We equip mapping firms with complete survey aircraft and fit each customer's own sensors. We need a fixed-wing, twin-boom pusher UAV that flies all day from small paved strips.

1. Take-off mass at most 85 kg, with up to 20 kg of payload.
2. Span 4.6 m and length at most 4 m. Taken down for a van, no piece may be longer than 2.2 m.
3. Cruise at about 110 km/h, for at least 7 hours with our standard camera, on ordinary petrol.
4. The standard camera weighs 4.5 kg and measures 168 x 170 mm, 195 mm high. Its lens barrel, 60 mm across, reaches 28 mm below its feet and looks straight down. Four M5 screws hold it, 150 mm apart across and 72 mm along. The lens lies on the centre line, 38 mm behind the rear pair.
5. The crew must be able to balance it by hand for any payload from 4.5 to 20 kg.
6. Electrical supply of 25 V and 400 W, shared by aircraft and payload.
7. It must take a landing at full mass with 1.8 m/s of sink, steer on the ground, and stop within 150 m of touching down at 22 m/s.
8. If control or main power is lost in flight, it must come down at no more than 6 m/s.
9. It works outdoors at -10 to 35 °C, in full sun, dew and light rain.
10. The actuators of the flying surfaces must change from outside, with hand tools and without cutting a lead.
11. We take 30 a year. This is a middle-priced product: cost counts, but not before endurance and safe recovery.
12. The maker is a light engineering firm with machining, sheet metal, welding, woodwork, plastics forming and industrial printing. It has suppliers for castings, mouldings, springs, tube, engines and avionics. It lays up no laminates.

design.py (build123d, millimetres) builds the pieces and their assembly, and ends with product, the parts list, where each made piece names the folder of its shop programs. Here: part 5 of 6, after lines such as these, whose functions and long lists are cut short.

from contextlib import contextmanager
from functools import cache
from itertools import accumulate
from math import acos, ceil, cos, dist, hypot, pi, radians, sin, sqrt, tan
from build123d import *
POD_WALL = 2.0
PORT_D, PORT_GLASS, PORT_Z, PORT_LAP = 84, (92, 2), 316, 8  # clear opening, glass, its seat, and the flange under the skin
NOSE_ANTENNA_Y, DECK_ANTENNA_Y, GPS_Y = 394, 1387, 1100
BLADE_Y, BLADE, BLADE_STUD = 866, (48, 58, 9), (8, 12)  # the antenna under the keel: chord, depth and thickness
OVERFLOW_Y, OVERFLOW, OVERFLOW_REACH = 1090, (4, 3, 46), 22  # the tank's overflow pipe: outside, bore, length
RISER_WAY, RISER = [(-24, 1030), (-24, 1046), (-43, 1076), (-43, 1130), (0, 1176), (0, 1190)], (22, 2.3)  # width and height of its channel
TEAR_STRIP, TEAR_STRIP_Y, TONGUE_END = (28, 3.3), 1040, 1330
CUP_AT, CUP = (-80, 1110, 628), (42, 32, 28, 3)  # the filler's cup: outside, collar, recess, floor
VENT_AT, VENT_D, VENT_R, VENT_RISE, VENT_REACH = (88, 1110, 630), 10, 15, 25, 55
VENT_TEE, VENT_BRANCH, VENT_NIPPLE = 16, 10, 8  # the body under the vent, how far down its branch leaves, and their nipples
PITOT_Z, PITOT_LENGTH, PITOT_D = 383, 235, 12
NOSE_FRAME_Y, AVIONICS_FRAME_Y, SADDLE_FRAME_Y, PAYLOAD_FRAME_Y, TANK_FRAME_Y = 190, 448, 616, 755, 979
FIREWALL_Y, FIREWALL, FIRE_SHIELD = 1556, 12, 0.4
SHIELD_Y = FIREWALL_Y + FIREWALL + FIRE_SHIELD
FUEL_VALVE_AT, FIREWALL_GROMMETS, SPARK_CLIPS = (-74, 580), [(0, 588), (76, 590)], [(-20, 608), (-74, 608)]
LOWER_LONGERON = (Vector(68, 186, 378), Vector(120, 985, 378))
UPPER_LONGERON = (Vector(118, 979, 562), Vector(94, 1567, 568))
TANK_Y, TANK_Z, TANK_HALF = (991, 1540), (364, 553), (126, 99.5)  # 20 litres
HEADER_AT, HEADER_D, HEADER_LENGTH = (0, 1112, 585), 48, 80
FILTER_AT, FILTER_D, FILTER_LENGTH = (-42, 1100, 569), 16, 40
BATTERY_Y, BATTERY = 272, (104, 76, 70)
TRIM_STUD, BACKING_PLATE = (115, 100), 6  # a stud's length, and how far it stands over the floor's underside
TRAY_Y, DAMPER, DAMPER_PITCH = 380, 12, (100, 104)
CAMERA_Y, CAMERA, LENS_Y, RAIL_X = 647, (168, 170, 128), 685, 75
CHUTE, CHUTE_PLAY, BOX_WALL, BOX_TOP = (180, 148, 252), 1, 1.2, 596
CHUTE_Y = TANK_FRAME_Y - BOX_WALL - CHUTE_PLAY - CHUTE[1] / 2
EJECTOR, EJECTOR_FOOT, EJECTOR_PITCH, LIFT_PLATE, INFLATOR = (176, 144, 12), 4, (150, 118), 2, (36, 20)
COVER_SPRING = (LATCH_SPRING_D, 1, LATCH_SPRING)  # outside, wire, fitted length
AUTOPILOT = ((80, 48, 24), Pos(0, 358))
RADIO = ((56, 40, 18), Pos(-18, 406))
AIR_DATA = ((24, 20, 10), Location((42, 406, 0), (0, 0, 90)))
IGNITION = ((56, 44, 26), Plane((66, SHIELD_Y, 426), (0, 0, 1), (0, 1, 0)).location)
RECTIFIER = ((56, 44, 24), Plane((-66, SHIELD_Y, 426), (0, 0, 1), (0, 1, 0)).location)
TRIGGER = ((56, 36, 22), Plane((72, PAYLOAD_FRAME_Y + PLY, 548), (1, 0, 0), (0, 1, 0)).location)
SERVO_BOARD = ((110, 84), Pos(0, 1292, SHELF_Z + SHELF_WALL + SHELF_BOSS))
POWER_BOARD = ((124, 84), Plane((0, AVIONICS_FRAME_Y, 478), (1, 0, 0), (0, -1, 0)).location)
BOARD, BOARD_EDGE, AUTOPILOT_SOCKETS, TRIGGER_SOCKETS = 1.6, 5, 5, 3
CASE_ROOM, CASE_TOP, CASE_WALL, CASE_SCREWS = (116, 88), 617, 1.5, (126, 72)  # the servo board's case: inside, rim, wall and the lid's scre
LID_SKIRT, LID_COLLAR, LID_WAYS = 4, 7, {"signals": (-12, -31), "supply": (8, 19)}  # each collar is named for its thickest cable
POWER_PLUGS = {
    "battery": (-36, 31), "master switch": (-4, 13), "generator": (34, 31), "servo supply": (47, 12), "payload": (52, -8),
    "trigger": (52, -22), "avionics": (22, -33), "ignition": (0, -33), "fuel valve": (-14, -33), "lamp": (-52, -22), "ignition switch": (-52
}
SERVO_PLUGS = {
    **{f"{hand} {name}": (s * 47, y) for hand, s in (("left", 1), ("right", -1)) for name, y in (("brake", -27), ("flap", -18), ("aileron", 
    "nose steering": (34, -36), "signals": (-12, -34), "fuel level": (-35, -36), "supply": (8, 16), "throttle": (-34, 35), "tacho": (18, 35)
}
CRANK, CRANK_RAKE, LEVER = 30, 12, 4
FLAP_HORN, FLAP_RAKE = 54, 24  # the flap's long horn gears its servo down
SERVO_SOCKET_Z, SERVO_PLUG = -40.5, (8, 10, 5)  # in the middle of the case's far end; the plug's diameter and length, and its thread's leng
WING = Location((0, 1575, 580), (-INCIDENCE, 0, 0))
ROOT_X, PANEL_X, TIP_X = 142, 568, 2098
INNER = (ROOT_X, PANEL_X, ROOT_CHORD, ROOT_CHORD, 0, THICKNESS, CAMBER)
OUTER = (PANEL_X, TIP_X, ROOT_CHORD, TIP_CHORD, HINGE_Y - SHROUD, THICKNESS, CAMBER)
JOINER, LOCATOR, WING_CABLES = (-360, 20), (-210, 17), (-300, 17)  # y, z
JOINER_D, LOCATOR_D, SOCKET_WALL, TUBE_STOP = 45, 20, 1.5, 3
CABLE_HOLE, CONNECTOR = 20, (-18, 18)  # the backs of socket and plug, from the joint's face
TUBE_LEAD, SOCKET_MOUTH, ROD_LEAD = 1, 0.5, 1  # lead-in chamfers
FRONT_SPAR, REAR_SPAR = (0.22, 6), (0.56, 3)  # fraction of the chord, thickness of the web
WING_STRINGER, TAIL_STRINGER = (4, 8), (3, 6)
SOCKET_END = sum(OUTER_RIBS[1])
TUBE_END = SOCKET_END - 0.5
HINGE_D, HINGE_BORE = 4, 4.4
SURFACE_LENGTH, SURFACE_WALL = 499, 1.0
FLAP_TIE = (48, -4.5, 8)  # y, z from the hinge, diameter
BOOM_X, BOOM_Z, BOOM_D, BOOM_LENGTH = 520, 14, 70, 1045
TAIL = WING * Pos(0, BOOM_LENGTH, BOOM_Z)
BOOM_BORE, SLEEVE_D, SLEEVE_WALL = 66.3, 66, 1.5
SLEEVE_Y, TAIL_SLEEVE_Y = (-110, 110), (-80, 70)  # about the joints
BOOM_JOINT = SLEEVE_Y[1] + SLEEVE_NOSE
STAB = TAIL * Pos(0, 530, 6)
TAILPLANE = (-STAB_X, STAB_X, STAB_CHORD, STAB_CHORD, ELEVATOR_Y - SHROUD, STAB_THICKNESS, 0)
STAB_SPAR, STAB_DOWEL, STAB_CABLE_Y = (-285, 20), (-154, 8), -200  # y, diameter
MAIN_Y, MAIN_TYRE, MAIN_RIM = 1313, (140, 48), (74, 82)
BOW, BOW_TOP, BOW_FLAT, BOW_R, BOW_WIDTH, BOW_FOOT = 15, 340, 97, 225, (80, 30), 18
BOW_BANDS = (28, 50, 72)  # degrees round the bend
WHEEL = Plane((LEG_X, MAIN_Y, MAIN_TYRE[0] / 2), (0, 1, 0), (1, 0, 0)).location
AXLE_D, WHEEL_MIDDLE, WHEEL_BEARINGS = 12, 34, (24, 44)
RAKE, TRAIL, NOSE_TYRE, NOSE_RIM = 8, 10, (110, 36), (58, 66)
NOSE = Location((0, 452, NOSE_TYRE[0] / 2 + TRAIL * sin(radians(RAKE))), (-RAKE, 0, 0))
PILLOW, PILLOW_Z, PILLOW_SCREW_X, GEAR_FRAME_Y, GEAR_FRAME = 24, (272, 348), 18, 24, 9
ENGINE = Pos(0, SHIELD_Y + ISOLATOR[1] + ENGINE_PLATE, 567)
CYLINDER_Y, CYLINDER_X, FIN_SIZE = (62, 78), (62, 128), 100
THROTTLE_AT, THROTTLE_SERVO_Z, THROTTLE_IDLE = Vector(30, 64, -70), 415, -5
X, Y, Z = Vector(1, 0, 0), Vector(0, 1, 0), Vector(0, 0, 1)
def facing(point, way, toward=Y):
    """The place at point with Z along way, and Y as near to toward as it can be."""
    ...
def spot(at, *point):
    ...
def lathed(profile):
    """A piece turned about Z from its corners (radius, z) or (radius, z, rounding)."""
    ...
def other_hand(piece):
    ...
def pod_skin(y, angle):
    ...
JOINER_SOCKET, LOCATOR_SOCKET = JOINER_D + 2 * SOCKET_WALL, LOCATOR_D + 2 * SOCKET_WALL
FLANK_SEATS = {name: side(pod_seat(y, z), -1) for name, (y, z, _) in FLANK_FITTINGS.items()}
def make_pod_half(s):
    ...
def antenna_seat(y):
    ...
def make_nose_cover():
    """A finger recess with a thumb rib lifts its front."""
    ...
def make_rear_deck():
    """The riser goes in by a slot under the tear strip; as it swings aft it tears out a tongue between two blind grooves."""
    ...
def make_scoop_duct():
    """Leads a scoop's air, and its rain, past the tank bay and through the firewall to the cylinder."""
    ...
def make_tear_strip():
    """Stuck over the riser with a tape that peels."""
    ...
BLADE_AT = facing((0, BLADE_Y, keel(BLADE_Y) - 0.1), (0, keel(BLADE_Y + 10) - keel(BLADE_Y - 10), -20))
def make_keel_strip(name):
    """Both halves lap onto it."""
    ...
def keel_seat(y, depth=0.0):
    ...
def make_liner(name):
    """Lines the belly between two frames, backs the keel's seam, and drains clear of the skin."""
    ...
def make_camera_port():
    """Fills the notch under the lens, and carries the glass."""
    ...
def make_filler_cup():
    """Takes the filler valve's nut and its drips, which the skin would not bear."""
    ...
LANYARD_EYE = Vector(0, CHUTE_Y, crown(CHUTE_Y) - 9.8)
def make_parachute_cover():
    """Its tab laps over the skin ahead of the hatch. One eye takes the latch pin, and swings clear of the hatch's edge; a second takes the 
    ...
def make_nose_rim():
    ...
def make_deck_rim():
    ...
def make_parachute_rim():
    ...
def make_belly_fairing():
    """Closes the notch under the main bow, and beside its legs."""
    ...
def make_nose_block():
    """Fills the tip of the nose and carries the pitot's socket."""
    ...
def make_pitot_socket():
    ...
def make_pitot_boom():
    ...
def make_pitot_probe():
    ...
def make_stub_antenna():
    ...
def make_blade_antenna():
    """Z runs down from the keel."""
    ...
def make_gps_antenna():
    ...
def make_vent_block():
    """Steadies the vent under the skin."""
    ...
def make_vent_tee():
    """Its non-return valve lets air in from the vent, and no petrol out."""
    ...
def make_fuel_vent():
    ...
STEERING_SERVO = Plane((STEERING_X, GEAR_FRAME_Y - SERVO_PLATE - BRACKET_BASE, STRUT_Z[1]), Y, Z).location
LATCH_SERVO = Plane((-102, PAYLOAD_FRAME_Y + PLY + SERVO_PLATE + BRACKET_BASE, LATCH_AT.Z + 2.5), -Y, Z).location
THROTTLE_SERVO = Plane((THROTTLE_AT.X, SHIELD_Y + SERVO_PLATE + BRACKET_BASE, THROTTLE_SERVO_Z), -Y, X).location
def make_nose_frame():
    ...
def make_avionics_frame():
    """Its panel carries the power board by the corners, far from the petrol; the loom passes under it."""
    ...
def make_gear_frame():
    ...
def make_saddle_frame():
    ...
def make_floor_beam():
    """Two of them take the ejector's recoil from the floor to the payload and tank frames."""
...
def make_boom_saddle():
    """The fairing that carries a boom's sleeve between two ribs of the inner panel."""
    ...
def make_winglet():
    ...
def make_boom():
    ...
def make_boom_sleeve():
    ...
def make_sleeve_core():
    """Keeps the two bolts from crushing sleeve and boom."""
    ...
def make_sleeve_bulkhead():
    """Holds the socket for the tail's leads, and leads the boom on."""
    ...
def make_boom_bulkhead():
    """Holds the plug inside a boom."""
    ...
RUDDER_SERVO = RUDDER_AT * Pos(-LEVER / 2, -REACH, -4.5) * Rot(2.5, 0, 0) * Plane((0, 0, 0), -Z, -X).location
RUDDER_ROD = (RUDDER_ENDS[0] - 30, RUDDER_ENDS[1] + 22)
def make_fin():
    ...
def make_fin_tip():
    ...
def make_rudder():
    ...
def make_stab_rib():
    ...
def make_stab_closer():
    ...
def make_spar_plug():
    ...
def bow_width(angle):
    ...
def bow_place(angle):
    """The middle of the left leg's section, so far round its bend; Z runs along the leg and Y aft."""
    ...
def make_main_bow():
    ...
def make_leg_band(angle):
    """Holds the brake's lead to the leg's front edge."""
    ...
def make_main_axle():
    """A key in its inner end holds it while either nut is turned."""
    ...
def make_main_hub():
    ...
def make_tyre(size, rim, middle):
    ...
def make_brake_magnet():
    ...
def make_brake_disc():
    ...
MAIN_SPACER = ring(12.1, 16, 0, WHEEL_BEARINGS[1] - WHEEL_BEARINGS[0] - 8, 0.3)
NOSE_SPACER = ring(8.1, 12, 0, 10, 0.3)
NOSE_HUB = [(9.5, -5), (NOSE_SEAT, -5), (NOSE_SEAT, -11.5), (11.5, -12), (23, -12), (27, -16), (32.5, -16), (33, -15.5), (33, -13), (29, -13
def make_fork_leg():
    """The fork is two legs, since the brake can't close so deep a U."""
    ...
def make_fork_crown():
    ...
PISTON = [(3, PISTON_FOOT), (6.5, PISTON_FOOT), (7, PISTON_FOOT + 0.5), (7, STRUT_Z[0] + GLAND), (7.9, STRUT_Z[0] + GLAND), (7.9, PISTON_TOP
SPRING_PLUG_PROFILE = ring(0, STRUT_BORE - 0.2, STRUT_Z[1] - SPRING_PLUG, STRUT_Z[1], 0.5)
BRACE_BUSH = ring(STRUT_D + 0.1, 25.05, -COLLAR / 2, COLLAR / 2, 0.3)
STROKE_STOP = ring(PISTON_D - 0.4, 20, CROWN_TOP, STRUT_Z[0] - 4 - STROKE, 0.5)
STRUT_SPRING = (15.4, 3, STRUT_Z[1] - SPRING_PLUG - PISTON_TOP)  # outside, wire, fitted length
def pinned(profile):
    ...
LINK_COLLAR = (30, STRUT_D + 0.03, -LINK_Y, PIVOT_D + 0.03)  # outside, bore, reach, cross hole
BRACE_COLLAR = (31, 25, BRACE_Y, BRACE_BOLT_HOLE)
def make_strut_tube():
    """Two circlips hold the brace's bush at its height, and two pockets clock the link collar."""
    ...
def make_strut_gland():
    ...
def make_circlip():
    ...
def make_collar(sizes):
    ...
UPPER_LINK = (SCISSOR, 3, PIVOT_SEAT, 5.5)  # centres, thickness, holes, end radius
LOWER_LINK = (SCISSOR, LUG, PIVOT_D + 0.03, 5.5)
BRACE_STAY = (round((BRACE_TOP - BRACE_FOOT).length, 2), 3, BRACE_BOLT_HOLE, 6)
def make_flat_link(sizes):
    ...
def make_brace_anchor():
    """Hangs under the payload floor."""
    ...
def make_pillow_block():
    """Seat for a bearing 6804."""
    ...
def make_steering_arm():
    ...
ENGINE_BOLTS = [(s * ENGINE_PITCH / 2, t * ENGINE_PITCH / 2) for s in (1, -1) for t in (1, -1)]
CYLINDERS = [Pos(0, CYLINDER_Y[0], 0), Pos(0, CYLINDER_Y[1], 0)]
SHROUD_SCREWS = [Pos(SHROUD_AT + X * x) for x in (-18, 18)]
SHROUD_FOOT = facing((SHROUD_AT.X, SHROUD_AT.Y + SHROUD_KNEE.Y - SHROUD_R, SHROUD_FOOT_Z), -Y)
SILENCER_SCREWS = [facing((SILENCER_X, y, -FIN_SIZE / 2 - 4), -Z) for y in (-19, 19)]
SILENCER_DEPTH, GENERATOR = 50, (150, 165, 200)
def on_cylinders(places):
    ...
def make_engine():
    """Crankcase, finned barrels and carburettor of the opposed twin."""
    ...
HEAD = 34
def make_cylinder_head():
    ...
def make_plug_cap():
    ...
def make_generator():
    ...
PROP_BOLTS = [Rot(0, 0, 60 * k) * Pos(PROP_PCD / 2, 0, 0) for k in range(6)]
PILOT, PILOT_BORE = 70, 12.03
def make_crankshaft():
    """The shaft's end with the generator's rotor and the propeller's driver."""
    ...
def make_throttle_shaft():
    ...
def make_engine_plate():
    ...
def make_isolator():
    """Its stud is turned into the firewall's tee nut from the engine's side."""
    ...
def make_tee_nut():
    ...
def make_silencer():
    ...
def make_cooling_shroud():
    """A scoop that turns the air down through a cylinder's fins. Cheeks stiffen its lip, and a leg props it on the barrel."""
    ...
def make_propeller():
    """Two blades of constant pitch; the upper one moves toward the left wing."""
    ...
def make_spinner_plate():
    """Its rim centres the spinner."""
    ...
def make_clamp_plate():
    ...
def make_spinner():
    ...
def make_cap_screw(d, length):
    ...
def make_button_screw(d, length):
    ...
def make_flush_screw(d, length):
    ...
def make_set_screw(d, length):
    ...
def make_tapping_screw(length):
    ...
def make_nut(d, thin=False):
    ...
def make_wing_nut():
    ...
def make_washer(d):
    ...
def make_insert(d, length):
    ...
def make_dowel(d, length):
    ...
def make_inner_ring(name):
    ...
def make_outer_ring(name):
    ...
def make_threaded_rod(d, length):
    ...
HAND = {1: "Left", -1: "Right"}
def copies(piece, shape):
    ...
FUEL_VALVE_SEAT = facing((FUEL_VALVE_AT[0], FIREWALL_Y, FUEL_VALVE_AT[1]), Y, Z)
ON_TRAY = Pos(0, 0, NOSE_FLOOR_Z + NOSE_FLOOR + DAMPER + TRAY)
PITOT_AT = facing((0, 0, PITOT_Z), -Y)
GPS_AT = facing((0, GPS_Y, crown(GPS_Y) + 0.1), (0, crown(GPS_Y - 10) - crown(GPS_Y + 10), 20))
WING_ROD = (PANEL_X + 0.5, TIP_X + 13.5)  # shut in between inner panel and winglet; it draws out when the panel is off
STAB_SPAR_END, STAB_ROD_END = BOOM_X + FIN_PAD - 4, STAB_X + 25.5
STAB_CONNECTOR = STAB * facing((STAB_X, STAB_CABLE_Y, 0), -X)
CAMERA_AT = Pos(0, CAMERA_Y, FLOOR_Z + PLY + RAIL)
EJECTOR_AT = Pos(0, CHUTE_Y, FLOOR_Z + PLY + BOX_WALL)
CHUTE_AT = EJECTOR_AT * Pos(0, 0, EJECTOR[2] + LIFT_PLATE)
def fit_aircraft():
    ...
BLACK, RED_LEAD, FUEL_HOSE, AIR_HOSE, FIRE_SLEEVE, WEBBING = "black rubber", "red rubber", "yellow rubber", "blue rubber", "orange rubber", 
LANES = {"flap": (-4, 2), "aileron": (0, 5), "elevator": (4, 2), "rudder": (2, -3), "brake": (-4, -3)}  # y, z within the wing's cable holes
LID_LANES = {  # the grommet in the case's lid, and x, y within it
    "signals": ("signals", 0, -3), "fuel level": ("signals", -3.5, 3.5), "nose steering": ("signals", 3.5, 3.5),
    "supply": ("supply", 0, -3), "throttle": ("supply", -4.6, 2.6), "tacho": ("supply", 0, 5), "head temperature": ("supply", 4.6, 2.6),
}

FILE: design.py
def cable(d, finish, *corners):
    """A run through corners, each of them rounded to five diameters, or as widely as its legs allow."""
    points = [Vector(p) for p in corners]
    ways = [(b - a).normalized() for a, b in zip(points, points[1:])]
    halves = [0, *(tan(radians(a.get_angle(b)) / 2) for a, b in zip(ways, ways[1:])), 0]
    widest = [0.98 * (b - a).length / max(p + q, 1e-6) for a, b, p, q in zip(points, points[1:], halves, halves[1:])]
    through = [(points[0], ways[0])]
    for k in range(1, len(ways)):
        reach = min(5 * d, widest[k - 1], widest[k]) * halves[k]
        through += [(points[k] - ways[k - 1] * reach, ways[k - 1]), (points[k] + ways[k] * reach, ways[k])] if reach > 1 else [(points[k], (ways[k - 1] + ways[k]).normalized())]
    through.append((points[-1], ways[-1]))
    return {"d": d, "finish": finish, "through": [["airframe", [round(v, 2) for v in p], [round(v, 4) for v in way]] for p, way in through]}


def rising(point, z):
    return [point, Vector(point.X, point.Y, z)]


def plug(name, z):
    """From a plug on the servo board straight up to z."""
    return rising(spot(SERVO_BOARD[1], *SERVO_PLUGS[name], BOARD), z)


def through_lid(name, z):
    """From a plug on the servo board up through the nearer grommet of the case's lid, to z."""
    way, dx, dy = LID_LANES[name]
    x, y, _ = spot(CASE_AT, *LID_WAYS[way], 0)
    top = [Vector(x + dx, y + dy, height) for height in (CASE_TOP + CASE_WALL + LID_COLLAR + 1, z)]
    if name == way:
        return [plug(name, z)[0], *top]
    return [*plug(name, CASE_TOP - 32), Vector(x + dx, y + dy, CASE_TOP - 12), *top]


def power_plug(name, reach):
    """From a plug on the power board straight forward."""
    return [spot(POWER_BOARD[1], *POWER_PLUGS[name], BOARD + z) for z in (0, reach)]


def socket(unit, k, reach):
    """Straight out of a socket on a box."""
    (length, _, height), at = unit
    count = AUTOPILOT_SOCKETS if unit == AUTOPILOT else TRIGGER_SOCKETS if unit == TRIGGER else 2
    return [spot(ON_TRAY * at if unit in TRAY_UNITS else at, length * ((k + 0.5) / count - 0.5), 0, height + z) for z in (0, reach)]


def trunk(s, k, first=0, last=None):
    """Lane k of the loom that runs forward on the left (1) or right (-1): over the frames round the tank, past the parachute's box and through the frames' slots."""
    lane = [(20 + 8 * k, 1166, 648), (24 + 8 * k, 1080, 632), (101 + 7 * k, TANK_FRAME_Y + 22, 584), (101 + 7 * k, TANK_FRAME_Y - 22, 580)]
    lane += [(128, PAYLOAD_FRAME_Y + y, 485 - 9 * k) for y in (37, -23)]
    lane += [tuple(spot(NOSE, 114, GEAR_FRAME_Y + y, 374 - 7 * k)) for y in (34, -18)]
    lane += [(104 - 8 * k, AVIONICS_FRAME_Y + 16, 409)]
    return [Vector(s * x, y, z) for x, y, z in lane[first:last]]


def to_power_board(name, s, k, first=0):
    """Along a lane, under the board and up to its plug."""
    *run, under = trunk(s, k, first)
    reach = 48 - 4 * k
    return [*run, under, Vector(under.X, AVIONICS_FRAME_Y - BOARD - reach, under.Z + 4), *power_plug(name, reach)[::-1]]

def through_firewall(k, dx, dz):
    """From the engine's side forward through a grommet."""
    x, z = FIREWALL_GROMMETS[k]
    return [Vector(x + dx, y, z + dz) for y in (SHIELD_Y + 14, FIREWALL_Y - 30)]


def servo_lead(servo, reach):
    """Onto the back of a servo's plug."""
    return [spot(servo * PLUG_SEAT, 0, 0, SERVO_PLUG[1] + z) for z in (reach, 0)]


def wing_leads(s):
    """Each run ends on the socket or plug at a joint."""
    def lead(*run):
        return cable(3, BLACK, *[Vector(s * p.X, p.Y, p.Z) for p in run])

    def wing(*points):
        return [spot(WING, *p) for p in points]

    def tail(*points):
        return [spot(TAIL, BOOM_X + x, y, z) for x, y, z in points]

    def lane(name, *stations):
        return wing(*[(x, WING_CABLES[0] + LANES[name][0], WING_CABLES[1] + LANES[name][1]) for x in stations])

    def from_board(name):
        return [*(Vector(s * p.X, p.Y, p.Z) for p in plug(f"{HAND[s].lower()} {name}", CASE_TOP - 38)), *lane(name, 28, CASE_ROOM[0] / 2 - 2)]

    back, tip = CONNECTOR
    leg = [spot(Pos(0, MAIN_Y, 0) * bow_place(a), 0, -bow_width(a) / 2 - 2.2, 0) for a in range(6, 84, 7)]
    beyond = {
        "flap": [*lane("flap", PANEL_X + tip, 1270), *wing((1310, -298, 20), (1326, -282, 27), (1346, -302, 25), (1358, -326, 12)), *servo_lead(WING * FLAP_SERVO, 17)],
        "aileron": [*lane("aileron", PANEL_X + tip, 1300), *wing((1400, -280, 22), (1590, -250, 14), (1790, -240, 12), (1812, -238, 12), (1832, -220, 20), (1852, -238, 19), (1864, -262, 10)), *servo_lead(WING * AILERON_SERVO, 14)],
        "elevator": [*wing((BOOM_X - 3, BOOM_JOINT + tip, BOOM_Z)), *tail((-3, -100, 0), (-9, 60, -13), (-6, 245, -18), (-2, 300, -10)), *[spot(STAB_CONNECTOR, 0, 0, z) for z in (back - 17, back)]],
        "rudder": [*wing((BOOM_X + 3, BOOM_JOINT + tip, BOOM_Z)), *tail((3, -100, 0), (9, 60, -13), (3, 225, 32), (0, 330, 60)), *servo_lead(TAIL * Pos(BOOM_X, 0, 0) * RUDDER_SERVO, 16)],
    }
    runs = [[*from_board(name), *lane(name, 74, ROOT_X + back)] for name in beyond]
    runs += [lane(name, ROOT_X + tip, PANEL_X + back) for name in ("flap", "aileron")]
    runs.append([spot(STAB_CONNECTOR, 0, 0, tip), *[spot(STAB, *p) for p in ((322, STAB_CABLE_Y, 0), (298, -192, 0), (296, -226, 0), (312, -256, 0))], *servo_lead(STAB * ELEVATOR_SERVO, 19)])
    for name, t in (("elevator", -1), ("rudder", 1)):
        x = BOOM_X + 10 * t
        runs.append([*lane(name, ROOT_X + tip, x), *wing((x, -240, 1), (x, 45, 1), (BOOM_X + 3 * t, 78, BOOM_Z), (BOOM_X + 3 * t, BOOM_JOINT + back, BOOM_Z))])
    brake = [*from_board("brake"), *lane("brake", 74, 96), *[Vector(x, leg[0].Y - 1, z) for x, z in ((110, 596), (125, 545), (128, 450), (114, 385), (95, 354), (95, 333))], *leg, *[spot(WHEEL, -17.5, *p) for p in ((50, -BOW / 2), (36, 4), (24.4, 4))]]
    return [lead(*run) for run in (*runs, *beyond.values(), brake)]


def flank_lead(name, depth, reach=16, aside=0):
    """Onto the inner end of a fitting in the flank."""
    return [spot(FLANK_SEATS[name], aside, 0, -POD_WALL - 0.2 - z) for z in (depth + reach, depth)]


def engine_leads():
    def from_ignition(x, reach):
        return [spot(IGNITION[1], IGNITION[0][0] / 2 + z, x, 14) for z in (0, reach)]

    caps = [[spot(ENGINE * at, 0, y, HEAD + 6) for y in (-56, -26)] for at in on_cylinders([facing((CYLINDER_X[1], 0, 0), X)])]
    clipped = [Vector(x, SHIELD_Y + CLIP_LIFT, SPARK_CLIPS[0][1]) for x in (22, -90)]
    behind = SHIELD_Y + 12
    return [
        cable(5, BLACK, *from_ignition(16, 90), (168, 1585, 560), *caps[0]),
        cable(5, BLACK, *from_ignition(-16, 18), (22, behind - 4, 490), *clipped, (-112, 1590, 604), (-168, 1592, 580), *caps[1]),
        cable(3, BLACK, *rising(spot(ENGINE, 8, 110, -41), 436), (66, 1650, 412), *socket(IGNITION, 0, 24)[::-1]),
        cable(5, BLACK, *[spot(ENGINE, -34, GENERATOR[1] - y, -50) for y in (0, 30)], (-44, 1660, 430), *socket(RECTIFIER, 0, 36)[::-1]),
        cable(5, RED_LEAD, *socket(RECTIFIER, 1, 30), (-10, behind, 474), (-4, behind, 540), *through_firewall(0, -3, 3), (28, 1430, 648), *to_power_board("generator", 1, 1)),
        cable(4, RED_LEAD, *from_ignition(0, 80), *through_firewall(1, -4, -2), (40, 1430, 648), *to_power_board("ignition", 1, 2)),
        cable(3, RED_LEAD, spot(IGNITION[1], 20, -IGNITION[0][1] / 2, 19), spot(RECTIFIER[1], 20, RECTIFIER[0][1] / 2, 19)),
        cable(3, BLACK, *socket(IGNITION, 1, 14), (72, 1596, 474), (74, behind + 2, 540), *through_firewall(1, 3, -3), (50, 1430, 656), *through_lid("tacho", 656)[::-1]),
        cable(3, BLACK, *[spot(ENGINE * CYLINDERS[0], 119.5, -FIN_SIZE / 2 - y, 26) for y in (0, 20)], *through_firewall(1, 2, 3), (58, 1430, 652), *through_lid("head temperature", 652)[::-1]),
        cable(3, BLACK, *servo_lead(THROTTLE_SERVO, 11)[::-1], (-32, behind + 8, 363), (-34, behind - 4, 440), (6, behind - 4, 480), (6, behind - 2, 550), *through_firewall(0, 4, 1), (-20, 1430, 656), *through_lid("throttle", 656)[::-1]),
        cable(3, BLACK, *rising(spot(FUEL_VALVE_SEAT, 0, 11, -20), 602), (-52, 1510, 606), (-48, 1430, 648), *to_power_board("fuel valve", -1, 3)),
    ]


def looms():
    master, ignition, lamp = (flank_lead(name, depth, 22) for name, depth in (("Master switch", MASTER_SWITCH[2] + 5), ("Ignition switch", IGNITION_SWITCH[2] + 5), ("Ignition lamp", 12)))
    to_arming, from_arming = (flank_lead("Parachute switch", IGNITION_SWITCH[2] + 5, 22, aside) for aside in (2, -2))
    battery_back = Vector(-36, BATTERY_Y + BATTERY[1] / 2, 426)
    return [
        cable(7, RED_LEAD, battery_back, battery_back + Y * 24, *power_plug("battery", 60)[::-1]),
        cable(7, RED_LEAD, *power_plug("master switch", 74), master[0] + Z * 50, *master),
        cable(3, BLACK, *power_plug("ignition switch", 56), *ignition),
        cable(3, BLACK, *power_plug("lamp", 30), *lamp),
        cable(4, BLACK, *power_plug("avionics", 50), *socket(AUTOPILOT, 3, 40)[::-1]),
        cable(5, RED_LEAD, *[spot(CAMERA_AT, CAMERA[0] / 2 + x, 20, 80) for x in (0, 36)], *to_power_board("payload", 1, 5, 6)),
        cable(7, RED_LEAD, *through_lid("supply", 648), *to_power_board("servo supply", 1, 0)),
        cable(7, BLACK, *through_lid("signals", 648), *trunk(-1, 0), (-100, 420, 412), (-62, 384, 440), *socket(AUTOPILOT, 0, 44)[::-1]),
        cable(3, BLACK, *[spot(GPS_AT, 0, 0, z) for z in (-12, -34)], *trunk(-1, 2, 1), (-84, 424, 412), (-40, 384, 432), *socket(AUTOPILOT, 1, 27)[::-1]),
        cable(3, BLACK, *socket(AUTOPILOT, 2, 20), *socket(RADIO, 0, 26)[::-1]),
        cable(3, BLACK, *socket(AUTOPILOT, 4, 18), *socket(AIR_DATA, 0, 32)[::-1]),
        cable(3, BLACK, *[spot(antenna_seat(NOSE_ANTENNA_Y), 0, 0, z) for z in (-18, -40)], (4, 390, 470), *socket(RADIO, 1, 24)[::-1]),
        cable(3, BLACK, spot(antenna_seat(DECK_ANTENNA_Y), 0, 0, -18), (0, DECK_ANTENNA_Y, 650), *trunk(-1, 1), (-92, 436, 406), *[spot(ON_TRAY * RADIO[1], -RADIO[0][0] / 2 - x, 12, 12) for x in (20, 0)]),
        cable(3, BLACK, *through_lid("nose steering", 648), *trunk(1, 3, 0, 8), *[spot(NOSE, *p) for p in ((106, -10, 348), (40, -10, 332), (14.5, 5, 322))], *servo_lead(NOSE * STEERING_SERVO, 11)),
        cable(3, BLACK, *rising(spot(FILLER_AT, 11, -13, 8), 638), (-20, 1070, 646), (-50, 1166, 656), *through_lid("fuel level", 656)[::-1]),
        cable(4, BLACK, *socket(TRIGGER, 2, 26), (128, PAYLOAD_FRAME_Y + 50, 449), *to_power_board("trigger", 1, 4, 5)),
        cable(3, BLACK, *socket(TRIGGER, 0, 22), (50, 800, 500), *servo_lead(LATCH_SERVO, 14)),
        cable(3, RED_LEAD, *socket(TRIGGER, 1, 26), (40, 810, 450), *to_arming),
        cable(3, RED_LEAD, *from_arming[::-1], (-20, 806, 390), (-20, 806, 332), *[spot(EJECTOR_AT, -0.6 * r, -0.8 * r, -15) for r in (INFLATOR[0], INFLATOR[0] / 2)]),
        cable(3, BLACK, *[spot(BLADE_AT, 0, 0, -BLADE_STUD[1] - z) for z in (0, 11)], (0, 790, 330), (0, 790, 470), *[spot(TRIGGER[1], -TRIGGER[0][0] / 2 - x, 12, 14) for x in (16, 0)]),
        *engine_leads(),
        *wing_leads(1),
        *wing_leads(-1),
    ]


def overflow_way():
    """An overfill leaves by the pipe under the keel."""
    inlet, outlet = (list(spot(keel_seat(OVERFLOW_Y, -OVERFLOW_REACH), 0, 0, z)) for z in (OVERFLOW[2] - 1, 1))
    return {"of": "petrol", "bar": 0.1, "in": inlet, "out": outlet, "bore": 2}


def hoses():
    def nipples(at, length):
        return [Vector(at) + Y * (s * (length / 2 + 8)) for s in (-1, 1)]

    feed, vent, fill = ((FILLER_AT * at).position for at in BUNG_NIPPLES)
    filler = Vector(CUP_AT) - Z * FILLER_VALVE
    branch, overflow = Vector(VENT_AT) - Y * (VENT_D / 2 + VENT_NIPPLE) - Z * VENT_BRANCH, spot(keel_seat(OVERFLOW_Y, -OVERFLOW_REACH), 0, 0, OVERFLOW[2])
    header, strainer = nipples(HEADER_AT, HEADER_LENGTH), nipples(FILTER_AT, FILTER_LENGTH)
    body, neck, nipple = FUEL_VALVE
    inlet, outlet = (spot(FUEL_VALVE_SEAT, 0, 0, z) for z in (-body - nipple, neck + nipple))
    carburettor, sensor = spot(ENGINE, -8, THROTTLE_AT.Y - 22, THROTTLE_AT.Z - 5), spot(ON_TRAY * AIR_DATA[1], 0, -AIR_DATA[0][1] / 2, 5)
    return [
        cable(5, FUEL_HOSE, *rising(feed, 622), (-4, 998, 622), header[0] - Y * 66, header[0]),
        cable(5, FUEL_HOSE, header[1], header[1] + Y * 20, strainer[1] + Y * 52, strainer[1]),
        cable(5, FUEL_HOSE, strainer[0], strainer[0] - Y * 22, (-76, 1050, 566), (-68, 1170, 565), (-68, 1440, 565), inlet - Y * 30, inlet),
        cable(7, FIRE_SLEEVE, outlet, outlet + Y * 26, (-50, 1612, 510), carburettor - Y * 32, carburettor),
        cable(5, FUEL_HOSE, *rising(vent, 590), *rising(Vector(VENT_AT) - Z * (VENT_TEE + VENT_NIPPLE), 588)[::-1]),
        cable(5, FUEL_HOSE, branch, branch - Y * 20, *[(x, 1070, z) for x, z in ((127, 585), (133, 460), (121, 385), (85, 347))], *rising(overflow, 350)[::-1]),
        cable(5, FUEL_HOSE, *rising(filler, 576), (-56, 1062, 600), *rising(fill, 600)[::-1]),
        cable(5, FUEL_HOSE, feed - Z * 28, feed - Z * 100, (0, 1200, TANK_Z[0] + 8), (0, MAIN_Y, TANK_Z[0] + 8)),
        *[cable(3, AIR_HOSE, spot(PITOT_AT, 0, 0, 125) + Z * (2 * t), *[(x, y, z + 2 * t) for x, y, z in PITOT_HOSES], sensor + Vector(24 - 2 * t, -5 * t, 0), sensor - Y * (5 * t)) for t in (1, -1)],
    ]


PITOT_HOSES = [(0, 62, PITOT_Z), (42, 132, 392), (51, 193, 392), (58, 232, 392), (58, 315, 392), (74, 370, 390)]


def on_crown(x, y):
    """The outside of the skin over x and y."""
    low, high = 0, 90
    for _ in range(30):
        angle = (low + high) / 2
        low, high = (angle, high) if pod_skin(y, angle).X > abs(x) else (low, angle)
    return Vector(x, y, pod_skin(y, angle).Z)


def rigging():
    """The ejector throws the pack over the stopped propeller, and the cover draws the pilot chute by its lanyard. The riser runs outside, under the tear strip, and is looped round the joiner's socket, over the centre of gravity."""
    top, joiner, x = CHUTE_AT.position.Z + CHUTE[2], spot(WING, 0, *JOINER), RISER_WAY[0][0]
    outside = [on_crown(*point) + Z * (RISER[1] / 2) for point in [(x, TEAR_STRIP_Y - 4), *RISER_WAY[1:-1], (0, joiner.Y - 27)]]
    noose = [joiner + Vector(0, -cos(radians(a)), -sin(radians(a))) * 27.5 for a in range(0, 316, 45)]
    return [
        cable(2, WEBBING, LANYARD_EYE - X * 4, LANYARD_EYE + X * 20, (30, CHUTE_Y, top)),
        cable(2, WEBBING, *rising(Vector(x, CHUTE_Y + 40, top), top + 16), (x, RISER_WAY[0][1] - 6, 644), *outside, *noose),
    ]


# ---------------------------------------------------------------- parts list

PC, PA12, PLYWOOD, SPRUCE, CARBON, BRONZE = "PC", "PA12", "plywood", "spruce", "carbon fibre", "phosphor bronze"
ALLOY, STRONG_ALLOY, SHEET_ALLOY = "aluminium 6061-T6", "aluminium 7075-T6", "aluminium 5052-H32"
BEARING_STEEL = "bearing steel 100Cr6"
STAINLESS, FREE_CUTTING, AXLE_STEEL, MILD_STEEL = "stainless steel 304", "stainless steel 303", "alloy steel 42CrMo4", "mild steel S235"
GREY, RED, DARK, NYLON, CLEAR = "#c4cad3 paint", "#b3222a paint", "dark grey paint", "white plastic", "clear"
BIRCH, BRIGHT, STEEL, RUBBER, CARBON_LOOK = "plywood", "aluminium", "stainless steel", "black rubber", "black plastic"


def made(material, finish, **more):
    return {"material": material, "finish": finish, **more}


def bought(name, finish, material, grams, **more):
    return {"bought": name, "finish": finish, "material": material, "grams": grams, **more}


def thread(d, pitch, first, last, male=False):
    return {"male": male, "d": d, "pitch": pitch, "from": first, "to": last}


def tapped(places, d, pitch, depth):
    return [thread(d, pitch, at.position, spot(at, 0, 0, -depth)) for at in places]


def with_folders(pieces):
    return {name: entry if "bought" in entry else {"folder": name.lower().replace(" ", "_"), **entry} for name, entry in pieces.items()}


LEVER_THREAD = thread(3, 0.5, (0, CRANK, 0), (0, CRANK, -LEVER))
ENGINE_THREADS = tapped([facing((x, 0, z), -Y) for x, z in ENGINE_BOLTS], 6, 1, 13) + tapped(on_cylinders([*SHROUD_SCREWS, SHROUD_FOOT]), 4, 0.7, 10) + tapped(on_cylinders(SILENCER_SCREWS), 5, 0.8, 13)
CRANKSHAFT_THREADS = tapped(PROP_BOLTS, 5, 0.8, 14) + tapped([Pos(0, 0, PILOT)], 5, 0.8, 16)


if __name__ == "__main__":
    fit_aircraft()
    assembly = Compound(children=[
        *copies("Left pod half", make_pod_half(1)),  # Left pod half
        *copies("Right pod half", make_pod_half(-1)),  # Right pod half
        *copies("Nose cover", make_nose_cover()),  # Nose cover
        *copies("Parachute cover", make_parachute_cover()),  # Parachute cover
        *copies("Rear deck", make_rear_deck()),  # Rear deck
        *copies("Belly fairing", make_belly_fairing()),  # Belly fairing
        *copies("Tear strip", make_tear_strip()),  # Tear strip
        *copies("Left scoop duct", make_scoop_duct()),  # Left scoop duct
        *copies("Right scoop duct", other_hand(make_scoop_duct())),  # Right scoop duct
        *copies("Camera port", make_camera_port()),  # Camera port
        *copies("Port glass", make_rod(*PORT_GLASS)),  # Port glass
        *copies("Nose rim", make_nose_rim()),  # Nose rim
        *copies("Parachute rim", make_parachute_rim()),  # Parachute rim
        *copies("Deck rim", make_deck_rim()),  # Deck rim
        *copies("Nose block", make_nose_block()),  # Nose block
        *copies("Front keel strip", make_keel_strip("Front")),  # Front keel strip
        *copies("Middle keel strip", make_keel_strip("Middle")),  # Middle keel strip
        *copies("Front liner", make_liner("Front liner")),  # Front liner
        *copies("Middle liner", make_liner("Middle liner")),  # Middle liner
        *copies("Rear liner", make_liner("Rear liner")),  # Rear liner
        *copies("Engine tray", make_liner("Engine tray")),  # Engine tray
        *copies("Overflow pipe", make_tube(*OVERFLOW)),  # Overflow pipe
        *copies("Shelf", make_shelf()),  # Shelf
        *copies("Board case", make_board_case()),  # Board case
        *copies("Case lid", make_case_lid()),  # Case lid
        *copies("Parachute box", make_parachute_box()),  # Parachute box
        *copies("Latch block", make_latch_block()),  # Latch block
        *copies("Servo bracket", make_servo_bracket()),  # Servo bracket
        *copies("Servo frame", make_servo_frame()),  # Servo frame
        *copies("Lock block", make_lock_block()),  # Lock block
        *copies("Nose frame", make_nose_frame()),  # Nose frame
        *copies("Avionics frame", make_avionics_frame()),  # Avionics frame
        *copies("Gear frame", make_gear_frame()),  # Gear frame
        *copies("Saddle frame", make_saddle_frame()),  # Saddle frame
        *copies("Payload frame", make_payload_frame()),  # Payload frame
        *copies("Tank frame", make_tank_frame()),  # Tank frame
        *copies("Firewall", make_firewall()),  # Firewall
        *copies("Fire shield", make_fire_shield()),  # Fire shield
        *copies("Nose floor", make_nose_floor()),  # Nose floor
        *copies("Payload floor", make_payload_floor()),  # Payload floor
        *copies("Floor beam", make_floor_beam()),  # Floor beam
        *copies("Front spar frame", make_spar_frame(0)),  # Front spar frame
        *copies("Rear spar frame", make_spar_frame(1)),  # Rear spar frame
        *copies("Wing bearer", make_wing_bearer()),  # Wing bearer
        *copies("Gear bearer", make_gear_bearer()),  # Gear bearer
        *copies("Front frame doubler", make_frame_doubler(0)),  # Front frame doubler
        *copies("Rear frame doubler", make_frame_doubler(1)),  # Rear frame doubler
        *copies("Backing plate", make_backing_plate()),  # Backing plate
        *copies("Trim weight", make_trim_weight()),  # Trim weight
        *copies("Trim stud", make_threaded_rod(6, TRIM_STUD[0])),  # Trim stud
        *copies("Payload rail", make_payload_rail()),  # Payload rail
        *copies("Avionics tray", make_avionics_tray()),  # Avionics tray
        *copies("Lower longeron", make_longeron(LOWER_LONGERON)),  # Lower longeron
        *copies("Upper longeron", make_longeron(UPPER_LONGERON)),  # Upper longeron
        *copies("Pitot socket", make_pitot_socket()),  # Pitot socket
        *copies("Pitot boom", make_pitot_boom()),  # Pitot boom
        *copies("Pitot probe", make_pitot_probe()),  # Pitot probe
        *copies("Stub antenna", make_stub_antenna()),  # Stub antenna
        *copies("Satellite antenna", make_gps_antenna()),  # Satellite antenna
        *copies("Blade antenna", make_blade_antenna()),  # Blade antenna
        *copies("Vent block", make_vent_block()),  # Vent block
        *copies("Filler cup", make_filler_cup()),  # Filler cup
        *copies("Vent tee", make_vent_tee()),  # Vent tee
        *copies("Fuel vent", make_fuel_vent()),  # Fuel vent
        *copies("Tank", make_tank()),  # Tank
        *copies("Tank cap", make_tank_cap()),  # Tank cap
        *copies("Front tank tape", make_tank_tape(0)),  # Front tank tape
        *copies("Rear tank tape", make_tank_tape(1)),  # Rear tank tape
        *copies("Tank pad", make_pack(TANK_PAD, 0.5)),  # Tank pad
        *copies("Front tank pad", make_pack(FRONT_TANK_PAD, 0.5)),  # Front tank pad
        *copies("Header tank", make_canister(HEADER_D, HEADER_LENGTH)),  # Header tank
        *copies("Fuel filter", make_canister(FILTER_D, FILTER_LENGTH)),  # Fuel filter
        *copies("Fuel valve", make_fuel_valve()),  # Fuel valve
        *copies("Battery", make_pack(BATTERY, 3)),  # Battery
        *copies("Battery strap", make_battery_strap()),  # Battery strap
        *copies("Damper", make_damper()),  # Damper
        *copies("Autopilot", make_unit(AUTOPILOT, AUTOPILOT_SOCKETS)),  # Autopilot
        *copies("Radio", make_unit(RADIO)),  # Radio
        *copies("Air data sensor", make_unit(AIR_DATA)),  # Air data sensor
        *copies("Parachute trigger", make_unit(TRIGGER, TRIGGER_SOCKETS)),  # Parachute trigger
        *copies("Ignition unit", make_unit(IGNITION)),  # Ignition unit
        *copies("Generator regulator", make_unit(RECTIFIER)),  # Generator regulator
        *copies("Lead clip", make_lead_clip()),  # Lead clip
        *copies("Servo board", make_board(SERVO_BOARD)),  # Servo board
        *copies("Power board", make_board(POWER_BOARD, MASTER_PEGS + GENERATOR_PEGS)),  # Power board
        *copies("Master switch", make_toggle_switch(12, MASTER_SWITCH)),  # Master switch
        *copies("Filler valve", make_filler_valve()),  # Filler valve
        *copies("Thin nut M12", make_nut(12, True)),  # Thin nut M12
        *copies("Ignition switch", make_toggle_switch(6, IGNITION_SWITCH)),  # Ignition switch
        *copies("Parachute switch", make_toggle_switch(6, IGNITION_SWITCH)),  # Parachute switch
        *copies("Thin nut M6", make_nut(6, True)),  # Thin nut M6
        *copies("Ignition lamp", make_lamp()),  # Ignition lamp
        *copies("Survey camera", make_camera()),  # Survey camera
        *copies("Parachute", make_pack(CHUTE, 24)),  # Parachute
        *copies("Parachute ejector", make_ejector()),  # Parachute ejector
        *copies("Latch pin", make_latch_pin()),  # Latch pin
        *copies("Cover spring", make_spring(*COVER_SPRING)),  # Cover spring
        *copies("Servo", make_servo()),  # Servo
        *copies("Servo arm", make_servo_arm()),  # Servo arm
        *copies("Servo plug", make_servo_plug()),  # Servo plug
        *copies("Link ball", make_link_ball()),  # Link ball
        *copies("Link eye", make_link_eye()),  # Link eye
        *copies("Pushrod 45", make_threaded_rod(3, 45)),  # Pushrod 45
        *copies("Pushrod 55", make_threaded_rod(3, 55)),  # Pushrod 55
        *copies("Pushrod 90", make_threaded_rod(3, 90)),  # Pushrod 90
        *copies("Pushrod 150", make_threaded_rod(3, 150)),  # Pushrod 150
        *copies("Left servo cover", make_servo_cover()),  # Left servo cover
        *copies("Right servo cover", other_hand(make_servo_cover())),  # Right servo cover
        *copies("Control horn", make_horn()),  # Control horn
        *copies("Flap horn", make_horn(FLAP_HORN)),  # Flap horn
        *copies("Hinge bracket", make_hinge_bracket()),  # Hinge bracket
        *copies("Joint strap", make_strap()),  # Joint strap
        *copies("Left root stub", make_root_stub()),  # Left root stub
        *copies("Right root stub", other_hand(make_root_stub())),  # Right root stub
        *copies("Left inner upper skin", make_skin(INNER, 1)),  # Left inner upper skin
        *copies("Right inner upper skin", other_hand(make_skin(INNER, 1))),  # Right inner upper skin
        *copies("Left inner lower skin", make_skin(INNER, -1)),  # Left inner lower skin
        *copies("Right inner lower skin", other_hand(make_skin(INNER, -1))),  # Right inner lower skin
        *copies("Left outer upper skin", make_skin(OUTER, 1)),  # Left outer upper skin
        *copies("Right outer upper skin", other_hand(make_skin(OUTER, 1))),  # Right outer upper skin
        *copies("Left outer lower skin", make_skin(OUTER, -1)),  # Left outer lower skin
        *copies("Right outer lower skin", other_hand(make_skin(OUTER, -1))),  # Right outer lower skin
        *copies("Inner nose strip", make_nose_strip(INNER)),  # Inner nose strip
        *copies("Left outer nose strip", make_nose_strip(OUTER)),  # Left outer nose strip
        *copies("Right outer nose strip", other_hand(make_nose_strip(OUTER))),  # Right outer nose strip
        *copies("Left winglet", make_winglet()),  # Left winglet
        *copies("Right winglet", other_hand(make_winglet())),  # Right winglet
        *copies("Boom saddle", make_boom_saddle()),  # Boom saddle
        *copies("Inner flap", make_wing_surface(False)),  # Inner flap
        *copies("Aileron and outer flap", make_wing_surface(True)),  # Aileron and outer flap
        *copies("Inner rib", make_inner_rib()),  # Inner rib
        *copies("Inner middle rib", make_inner_rib()),  # Inner middle rib
        *copies("Front bay web", make_bay_web("Front", 0)),  # Front bay web
        *copies("Short bay web", make_bay_web("Front", 2)),  # Short bay web
        *copies("Middle bay web", make_bay_web("Middle", 0)),  # Middle bay web
        *copies("Rear bay web", make_bay_web("Rear", 0)),  # Rear bay web
        *copies("Wing rib 1", make_wing_rib(0)),  # Wing rib 1
        *copies("Wing rib 2", make_wing_rib(1)),  # Wing rib 2
        *copies("Wing rib 3", make_wing_rib(2)),  # Wing rib 3
        *copies("Wing rib 4", make_wing_rib(3)),  # Wing rib 4
        *copies("Wing rib 5", make_wing_rib(4)),  # Wing rib 5
        *copies("Wing rib 6", make_wing_rib(5)),  # Wing rib 6
        *copies("Wing rib 7", make_wing_rib(6)),  # Wing rib 7
        *copies("Flap servo rib", make_wing_rib(7)),  # Flap servo rib
        *copies("Aileron servo rib", make_wing_rib(8)),  # Aileron servo rib
        *copies("Stringer 147", make_stringer(WING_STRINGER, 147)),  # Stringer 147
        *copies("Stringer 333", make_stringer(WING_STRINGER, 333)),  # Stringer 333
        *copies("Stringer 408", make_stringer(WING_STRINGER, 408)),  # Stringer 408
        *copies("Stringer 425", make_stringer(WING_STRINGER, 425)),  # Stringer 425
        *copies("Stringer 732", make_stringer(WING_STRINGER, 732)),  # Stringer 732
        *copies("Stringer 1246", make_stringer(WING_STRINGER, 1246)),  # Stringer 1246
        *copies("Stringer 1484", make_stringer(WING_STRINGER, 1484)),  # Stringer 1484
        *copies("Front spar web", make_spar_web(FRONT_SPAR)),  # Front spar web
        *copies("Spar doubler", make_spar_doubler()),  # Spar doubler
        *copies("Rear spar web", make_spar_web(REAR_SPAR)),  # Rear spar web
        *copies("Wing closing web", make_wing_closer()),  # Wing closing web
        *copies("Spar cap", make_spar_cap()),  # Spar cap
        *copies("Wing joiner", make_tube(JOINER_D, JOINER_D - 5, 2 * TUBE_END, TUBE_LEAD)),  # Wing joiner

        *copies("Locating tube", make_tube(LOCATOR_D, LOCATOR_D - 4, 2 * TUBE_END, TUBE_LEAD)),  # Locating tube
        *copies("Joiner stop", make_tube_stop(JOINER_SOCKET)),  # Joiner stop
        *copies("Locator stop", make_tube_stop(LOCATOR_SOCKET)),  # Locator stop
        *copies("Connector", make_connector()),  # Connector
        *copies("Connector plug", make_connector_plug()),  # Connector plug
        *copies("Grommet", make_grommet()),  # Grommet
        *copies("Pod joiner socket", make_socket(JOINER_D, 2 * ROOT_X)),  # Pod joiner socket
        *copies("Pod locator socket", make_socket(LOCATOR_D, 2 * ROOT_X)),  # Pod locator socket
        *copies("Inner joiner socket", make_socket(JOINER_D, PANEL_X - ROOT_X)),  # Inner joiner socket
        *copies("Inner locator socket", make_socket(LOCATOR_D, PANEL_X - ROOT_X)),  # Inner locator socket
        *copies("Outer joiner socket", make_socket(JOINER_D, SOCKET_END - PANEL_X)),  # Outer joiner socket
        *copies("Outer locator socket", make_socket(LOCATOR_D, SOCKET_END - PANEL_X)),  # Outer locator socket
        *copies("Flap tie", make_tube(FLAP_TIE[2], FLAP_TIE[2] - 2, SURFACE_X[1] - SURFACE_X[0] + SURFACE_LENGTH)),  # Flap tie
        *copies("Wing hinge rod", make_rod(HINGE_D, WING_ROD[1] - WING_ROD[0], ROD_LEAD)),  # Wing hinge rod
        *copies("Sleeve core", make_sleeve_core()),  # Sleeve core
        *copies("Sleeve bulkhead", make_sleeve_bulkhead()),  # Sleeve bulkhead
        *copies("Boom bulkhead", make_boom_bulkhead()),  # Boom bulkhead
        *copies("Boom sleeve", make_boom_sleeve()),  # Boom sleeve
        *copies("Boom", make_boom()),  # Boom
        *copies("Tail sleeve", make_tube(SLEEVE_D, SLEEVE_D - 2 * SLEEVE_WALL, TAIL_SLEEVE_Y[1] - TAIL_SLEEVE_Y[0])),  # Tail sleeve
        *copies("Left fin", make_fin()),  # Left fin
        *copies("Right fin", other_hand(make_fin())),  # Right fin
        *copies("Fin tip", make_fin_tip()),  # Fin tip
        *copies("Left rudder", make_rudder()),  # Left rudder
        *copies("Right rudder", other_hand(make_rudder())),  # Right rudder
        *copies("Rudder hinge rod", make_rod(HINGE_D, round(RUDDER_ROD[1] - RUDDER_ROD[0]), ROD_LEAD)),  # Rudder hinge rod
        *copies("Stabilizer upper skin", make_skin(TAILPLANE, 1)),  # Stabilizer upper skin
        *copies("Stabilizer lower skin", make_skin(TAILPLANE, -1)),  # Stabilizer lower skin
        *copies("Stabilizer nose strip", make_nose_strip(TAILPLANE)),  # Stabilizer nose strip
        *copies("Stabilizer rib", make_stab_rib()),  # Stabilizer rib
        *copies("Stringer 152", make_stringer(TAIL_STRINGER, 152)),  # Stringer 152
        *copies("Stringer 343", make_stringer(TAIL_STRINGER, 343)),  # Stringer 343
        *copies("Stringer 965", make_stringer(TAIL_STRINGER, 965)),  # Stringer 965
        *copies("Stabilizer closing web", make_stab_closer()),  # Stabilizer closing web
        *copies("Stabilizer spar", make_tube(STAB_SPAR[1], STAB_SPAR[1] - 3, 2 * STAB_SPAR_END - 4)),  # Stabilizer spar
        *copies("Stabilizer dowel", make_tube(STAB_DOWEL[1], STAB_DOWEL[1] - 2, 2 * STAB_ROD_END)),  # Stabilizer dowel
        *copies("Spar plug", make_spar_plug()),  # Spar plug
        *copies("Elevator", make_elevator()),  # Elevator
        *copies("Elevator hinge rod", make_rod(HINGE_D, 2 * STAB_ROD_END, ROD_LEAD)),  # Elevator hinge rod
        *copies("Main bow", make_main_bow()),  # Main bow
        *copies("Upper leg band", make_leg_band(BOW_BANDS[0])),  # Upper leg band
        *copies("Middle leg band", make_leg_band(BOW_BANDS[1])),  # Middle leg band
        *copies("Lower leg band", make_leg_band(BOW_BANDS[2])),  # Lower leg band
        *copies("Main axle", make_main_axle()),  # Main axle
        *copies("Main hub", make_main_hub()),  # Main hub
        *copies("Main spacer", lathed(MAIN_SPACER)),  # Main spacer
        *copies("Main tyre", make_tyre(MAIN_TYRE, MAIN_RIM, WHEEL_MIDDLE)),  # Main tyre
        *copies("Brake magnet", make_brake_magnet()),  # Brake magnet
        *copies("Brake disc", make_brake_disc()),  # Brake disc
        *copies("Nose hub", lathed(NOSE_HUB)),  # Nose hub
        *copies("Nose spacer", lathed(NOSE_SPACER)),  # Nose spacer
        *copies("Nose tyre", make_tyre(NOSE_TYRE, NOSE_RIM, 0)),  # Nose tyre
        *copies("Left fork leg", make_fork_leg()),  # Left fork leg
        *copies("Right fork leg", other_hand(make_fork_leg())),  # Right fork leg
        *copies("Fork crown", make_fork_crown()),  # Fork crown
        *copies("Piston", lathed(PISTON)),  # Piston
        *copies("Stroke stop", lathed(STROKE_STOP)),  # Stroke stop
        *copies("Strut tube", make_strut_tube()),  # Strut tube
        *copies("Strut gland", make_strut_gland()),  # Strut gland
        *copies("Strut spring", make_spring(*STRUT_SPRING)),  # Strut spring
        *copies("Spring plug", pinned(SPRING_PLUG_PROFILE)),  # Spring plug
        *copies("Link collar", make_collar(LINK_COLLAR)),  # Link collar
        *copies("Brace collar", make_collar(BRACE_COLLAR)),  # Brace collar
        *copies("Brace bush", lathed(BRACE_BUSH)),  # Brace bush
        *copies("Circlip 22", make_circlip()),  # Circlip 22
        *copies("Upper scissor link", make_flat_link(UPPER_LINK)),  # Upper scissor link
        *copies("Lower scissor link", make_flat_link(LOWER_LINK)),  # Lower scissor link
        *copies("Brace stay", make_flat_link(BRACE_STAY)),  # Brace stay
        *copies("Brace anchor", make_brace_anchor()),  # Brace anchor
        *copies("Pillow block", make_pillow_block()),  # Pillow block
        *copies("Steering arm", make_steering_arm()),  # Steering arm
        *copies("Engine", make_engine()),  # Engine
        *copies("Cylinder head", make_cylinder_head()),  # Cylinder head
        *copies("Plug cap", make_plug_cap()),  # Plug cap
        *copies("Generator", make_generator()),  # Generator
        *copies("Crankshaft", make_crankshaft()),  # Crankshaft
        *copies("Throttle shaft", make_throttle_shaft()),  # Throttle shaft
        *copies("Engine plate", make_engine_plate()),  # Engine plate
        *copies("Isolator", make_isolator()),  # Isolator
        *copies("Tee nut M6", make_tee_nut()),  # Tee nut M6
        *copies("Silencer", make_silencer()),  # Silencer
        *copies("Cooling shroud", make_cooling_shroud()),  # Cooling shroud
        *copies("Propeller", make_propeller()),  # Propeller
        *copies("Spinner plate", make_spinner_plate()),  # Spinner plate
        *copies("Clamp plate", make_clamp_plate()),  # Clamp plate
        *copies("Spinner", make_spinner()),  # Spinner
        *copies("Cap screw M3x6", make_cap_screw(3, 6)),  # Cap screw M3x6
        *copies("Cap screw M3x8", make_cap_screw(3, 8)),  # Cap screw M3x8
        *copies("Cap screw M3x10", make_cap_screw(3, 10)),  # Cap screw M3x10
        *copies("Cap screw M3x12", make_cap_screw(3, 12)),  # Cap screw M3x12
        *copies("Cap screw M5x12", make_cap_screw(5, 12)),  # Cap screw M5x12
        *copies("Cap screw M5x20", make_cap_screw(5, 20)),  # Cap screw M5x20
        *copies("Cap screw M5x50", make_cap_screw(5, 50)),  # Cap screw M5x50
        *copies("Cap screw M5x60", make_cap_screw(5, 60)),  # Cap screw M5x60
        *copies("Cap screw M6x16", make_cap_screw(6, 16)),  # Cap screw M6x16
        *copies("Cap screw M6x85", make_cap_screw(6, 85)),  # Cap screw M6x85
        *copies("Button screw M4x8", make_button_screw(4, 8)),  # Button screw M4x8
        *copies("Button screw M4x10", make_button_screw(4, 10)),  # Button screw M4x10
        *copies("Button screw M4x16", make_button_screw(4, 16)),  # Button screw M4x16
        *copies("Button screw M4x20", make_button_screw(4, 20)),  # Button screw M4x20
        *copies("Button screw M5x12", make_button_screw(5, 12)),  # Button screw M5x12
        *copies("Button screw M5x22", make_button_screw(5, 22)),  # Button screw M5x22
        *copies("Button screw M6x12", make_button_screw(6, 12)),  # Button screw M6x12
        *copies("Button screw M6x20", make_button_screw(6, 20)),  # Button screw M6x20
        *copies("Button screw M6x30", make_button_screw(6, 30)),  # Button screw M6x30
        *copies("Button screw M8x65", make_button_screw(8, 65)),  # Button screw M8x65
        *copies("Flush screw M3x8", make_flush_screw(3, 8)),  # Flush screw M3x8
        *copies("Flush screw M3x12", make_flush_screw(3, 12)),  # Flush screw M3x12
        *copies("Set screw M3x3", make_set_screw(3, 3)),  # Set screw M3x3
        *copies("Set screw M4x5", make_set_screw(4, 5)),  # Set screw M4x5
        *copies("Tapping screw 9.5", make_tapping_screw(9.5)),  # Tapping screw 9.5
        *copies("Tapping screw 13", make_tapping_screw(13)),  # Tapping screw 13
        *copies("Tapping screw 19", make_tapping_screw(19)),  # Tapping screw 19
        *copies("Lock nut M5", make_nut(5)),  # Lock nut M5
        *copies("Washer M5", make_washer(5)),  # Washer M5
        *copies("Lock nut M6", make_nut(6)),  # Lock nut M6
        *copies("Wing nut M6", make_wing_nut()),  # Wing nut M6
        *copies("Washer M6", make_washer(6)),  # Washer M6
        *copies("Lock nut M8", make_nut(8)),  # Lock nut M8
        *copies("Washer M8", make_washer(8)),  # Washer M8
        *copies("Lock nut M10", make_nut(10)),  # Lock nut M10
        *copies("Washer M10", make_washer(10)),  # Washer M10
        *copies("Thin nut M8", make_nut(8, True)),  # Thin nut M8
        *copies("Insert M3x6", make_insert(3, 6)),  # Insert M3x6
        *copies("Insert M4x8", make_insert(4, 8)),  # Insert M4x8
        *copies("Insert M6x10", make_insert(6, 10)),  # Insert M6x10
        *copies("Dowel 4x14", make_dowel(4, 14)),  # Dowel 4x14
        *copies("Dowel 4x16", make_dowel(4, 16)),  # Dowel 4x16
        *copies("Dowel 4x28", make_dowel(4, 28)),  # Dowel 4x28
        *copies("Magnet", make_rod(10, 3)),  # Magnet
        *copies("Bearing 608 inner ring", make_inner_ring("608")),  # Bearing 608 inner ring
        *copies("Bearing 608 outer ring", make_outer_ring("608")),  # Bearing 608 outer ring
        *copies("Bearing 6001 inner ring", make_inner_ring("6001")),  # Bearing 6001 inner ring
        *copies("Bearing 6001 outer ring", make_outer_ring("6001")),  # Bearing 6001 outer ring
        *copies("Bearing 6804 inner ring", make_inner_ring("6804")),  # Bearing 6804 inner ring
        *copies("Bearing 6804 outer ring", make_outer_ring("6804")),  # Bearing 6804 outer ring
    ])
    product = {
        "name": "Twin-boom pusher UAV, 4.6 m span",
        "yearly": 30,
        "pieces": with_folders({
            "Left pod half": made(PC, GREY),
            "Right pod half": made(PC, GREY),
            "Nose cover": made(PA12, GREY),
            "Parachute cover": made(PA12, GREY),
            "Rear deck": made(PA12, GREY),
            "Belly fairing": made(PA12, GREY),
            "Tear strip": made(PA12, GREY),
            "Left scoop duct": made(PA12, GREY),
            "Right scoop duct": made(PA12, GREY),
            "Camera port": made(PA12, GREY),
            "Port glass": bought("toughened optical window 92 x 2, anti-reflection coated", "glass", "glass", 33),
            "Nose rim": made(PA12, GREY),
            "Parachute rim": made(PA12, GREY),
            "Deck rim": made(PA12, GREY),
            "Nose block": made(PA12, NYLON),
            "Front keel strip": made(PA12, NYLON),
            "Middle keel strip": made(PA12, NYLON),
            "Front liner": made(PA12, NYLON),
            "Middle liner": made(PA12, NYLON),
            "Rear liner": made(PA12, NYLON),
            "Engine tray": made(PA12, NYLON),
            "Overflow pipe": made(STAINLESS, STEEL),
            "Shelf": made(PA12, NYLON),
            "Board case": made(PA12, NYLON),
            "Case lid": made(PA12, NYLON),
            "Parachute box": made(PA12, NYLON),
            "Latch block": made(PA12, NYLON),
            "Servo bracket": made(PA12, NYLON),
            "Servo frame": made(PA12, NYLON),
            "Lock block": made(PA12, NYLON),
            "Nose frame": made(PLYWOOD, BIRCH),
            "Avionics frame": made(PLYWOOD, BIRCH),
            "Gear frame": made(PLYWOOD, BIRCH),
            "Saddle frame": made(PLYWOOD, BIRCH),
            "Payload frame": made(PLYWOOD, BIRCH),
            "Tank frame": made(PLYWOOD, BIRCH),
            "Firewall": made(PLYWOOD, BIRCH),
            "Fire shield": made(STAINLESS, STEEL),
            "Nose floor": made(PLYWOOD, BIRCH),
            "Payload floor": made(PLYWOOD, BIRCH),
            "Floor beam": made(PLYWOOD, BIRCH),
            "Front spar frame": made(PLYWOOD, BIRCH),
            "Rear spar frame": made(PLYWOOD, BIRCH),
            "Wing bearer": made(ALLOY, BRIGHT),
            "Gear bearer": made(STRONG_ALLOY, BRIGHT),
            "Front frame doubler": made(ALLOY, BRIGHT),
            "Rear frame doubler": made(STRONG_ALLOY, BRIGHT),
            "Backing plate": made(STAINLESS, STEEL),
            "Trim weight": made(MILD_STEEL, "zinc steel"),
            "Trim stud": {"bought": "ROD M6x115"},
            "Payload rail": made(ALLOY, BRIGHT),
            "Avionics tray": made(ALLOY, BRIGHT),
            "Lower longeron": bought("carbon tube 12 x 10 x 801", CARBON_LOOK, CARBON, 43),
            "Upper longeron": bought("carbon tube 12 x 10 x 589", CARBON_LOOK, CARBON, 32),
            "Pitot socket": made(ALLOY, RED),
            "Pitot boom": bought("carbon tube 12 x 8 x 143", CARBON_LOOK, CARBON, 14),
            "Pitot probe": bought("pitot-static probe 8 mm", BRIGHT, ALLOY, 16),
            "Stub antenna": bought("stub antenna 900 MHz with M8 stud", "black plastic", "ABS", 25, threads=[thread(8, 1.25, (0, 0, 0), (0, 0, -18), True)]),
            "Satellite antenna": bought("GNSS puck antenna 54 mm, 5 V", "black plastic", "ABS", 60),
            "Blade antenna": bought("blade antenna 868 MHz, 58 mm, bonded on", "light grey plastic", "ABS", 22),
            "Vent block": made(PA12, NYLON),
            "Filler cup": made(PA12, NYLON),
            "Vent tee": bought("tank vent tee for petrol with non-return valve, 8 mm to two 4 mm nipples", "brass", "brass C360", 12),
            "Fuel vent": made(STAINLESS, STEEL),
            "Tank": made("HDPE", "white plastic"),
            "Tank cap": bought("expanding tank bung 36 mm with three nipples, a weighted pick-up and a 5 V level probe", "black plastic", "rubber NBR", 60),
            "Front tank tape": bought("self-adhesive foam tape 12 x 4", "black foam", "foam", 2),
            "Rear tank tape": bought("self-adhesive foam tape 12 x 4", "black foam", "foam", 2),
            "Tank pad": bought("self-adhesive foam pad 120 x 36 x 22", "black foam", "foam", 6),
            "Front tank pad": bought("self-adhesive foam pad 120 x 16 x 9", "black foam", "foam", 1),
            "Header tank": bought("header tank 125 ml for petrol", "white plastic", "HDPE", 40),
            "Fuel filter": bought("in-line petrol filter", RED, ALLOY, 12),
            "Fuel valve": bought("bulkhead solenoid valve for petrol, normally closed, 24 V 4 W", "brass", "brass C360", 70, threads=[thread(12, 0.75, (0, 0, 0), (0, 0, FUEL_VALVE[1]), True)]),
            "Battery": bought("lithium-ion battery 6S 22.2 V 8 Ah, 30 A, with protection board and thermistor", "blue plastic", "PVC", 1100),
            "Battery strap": bought("hook-and-loop strap 25 mm", "black fabric", "fabric", 8),
            "Damper": bought("rubber bobbin 10 x 12, M3 both ends", RUBBER, "rubber", 2, threads=[thread(3, 0.5, (0, 0, 0), (0, 0, DAMPER))]),
            "Autopilot": bought("autopilot 5 V 3 W with three inertial units and satellite receiver", "orange plastic", "ABS", 110),
            "Radio": bought("telemetry radio 900 MHz, 5 V 4 W", "blue plastic", "ABS", 60),
            "Air data sensor": bought("air data sensor 5 V", "black plastic", "ABS", 12),
            "Parachute trigger": bought("parachute trigger with its own receiver and protected 22.2 V battery, servo and igniter outputs 2 A", "orange plastic", "ABS", 75),
            "Ignition unit": bought("sealed twin CDI ignition unit 25 V 8 W with tacho output", BRIGHT, ALLOY, 170),
            "Generator regulator": bought("potted generator rectifier and charge regulator 25 V 400 W, with short-circuit brake", "black paint", ALLOY, 160),
            "Lead clip": bought("lined P-clip 5 mm", STEEL, STAINLESS, 2),
            "Servo board": made("FR4", "green plastic"),
            "Power board": made("FR4", "green plastic"),
            "Master switch": bought("locking toggle switch 28 V 30 A", STEEL, "PBT-GF30", 28, threads=[thread(12, 0.75, (0, 0, 0), (0, 0, 11.5), True)]),
            "Filler valve": bought("self-sealing filler valve for petrol", BRIGHT, ALLOY, 14, threads=[thread(12, 0.75, (0, 0, 0), (0, 0, 10), True)]),
            "Thin nut M12": {"bought": "ISO4035 M12x0.75"},
            "Ignition switch": bought("locking miniature toggle switch 28 V 5 A", STEEL, "PBT-GF30", 6, threads=[thread(6, 0.75, (0, 0, 0), (0, 0, 8.5), True)]),
            "Parachute switch": bought("locking miniature toggle switch, two-pole changeover, 28 V 5 A", STEEL, "PBT-GF30", 6, threads=[thread(6, 0.75, (0, 0, 0), (0, 0, 8.5), True)]),
            "Thin nut M6": {"bought": "ISO4035 M6x0.75"},
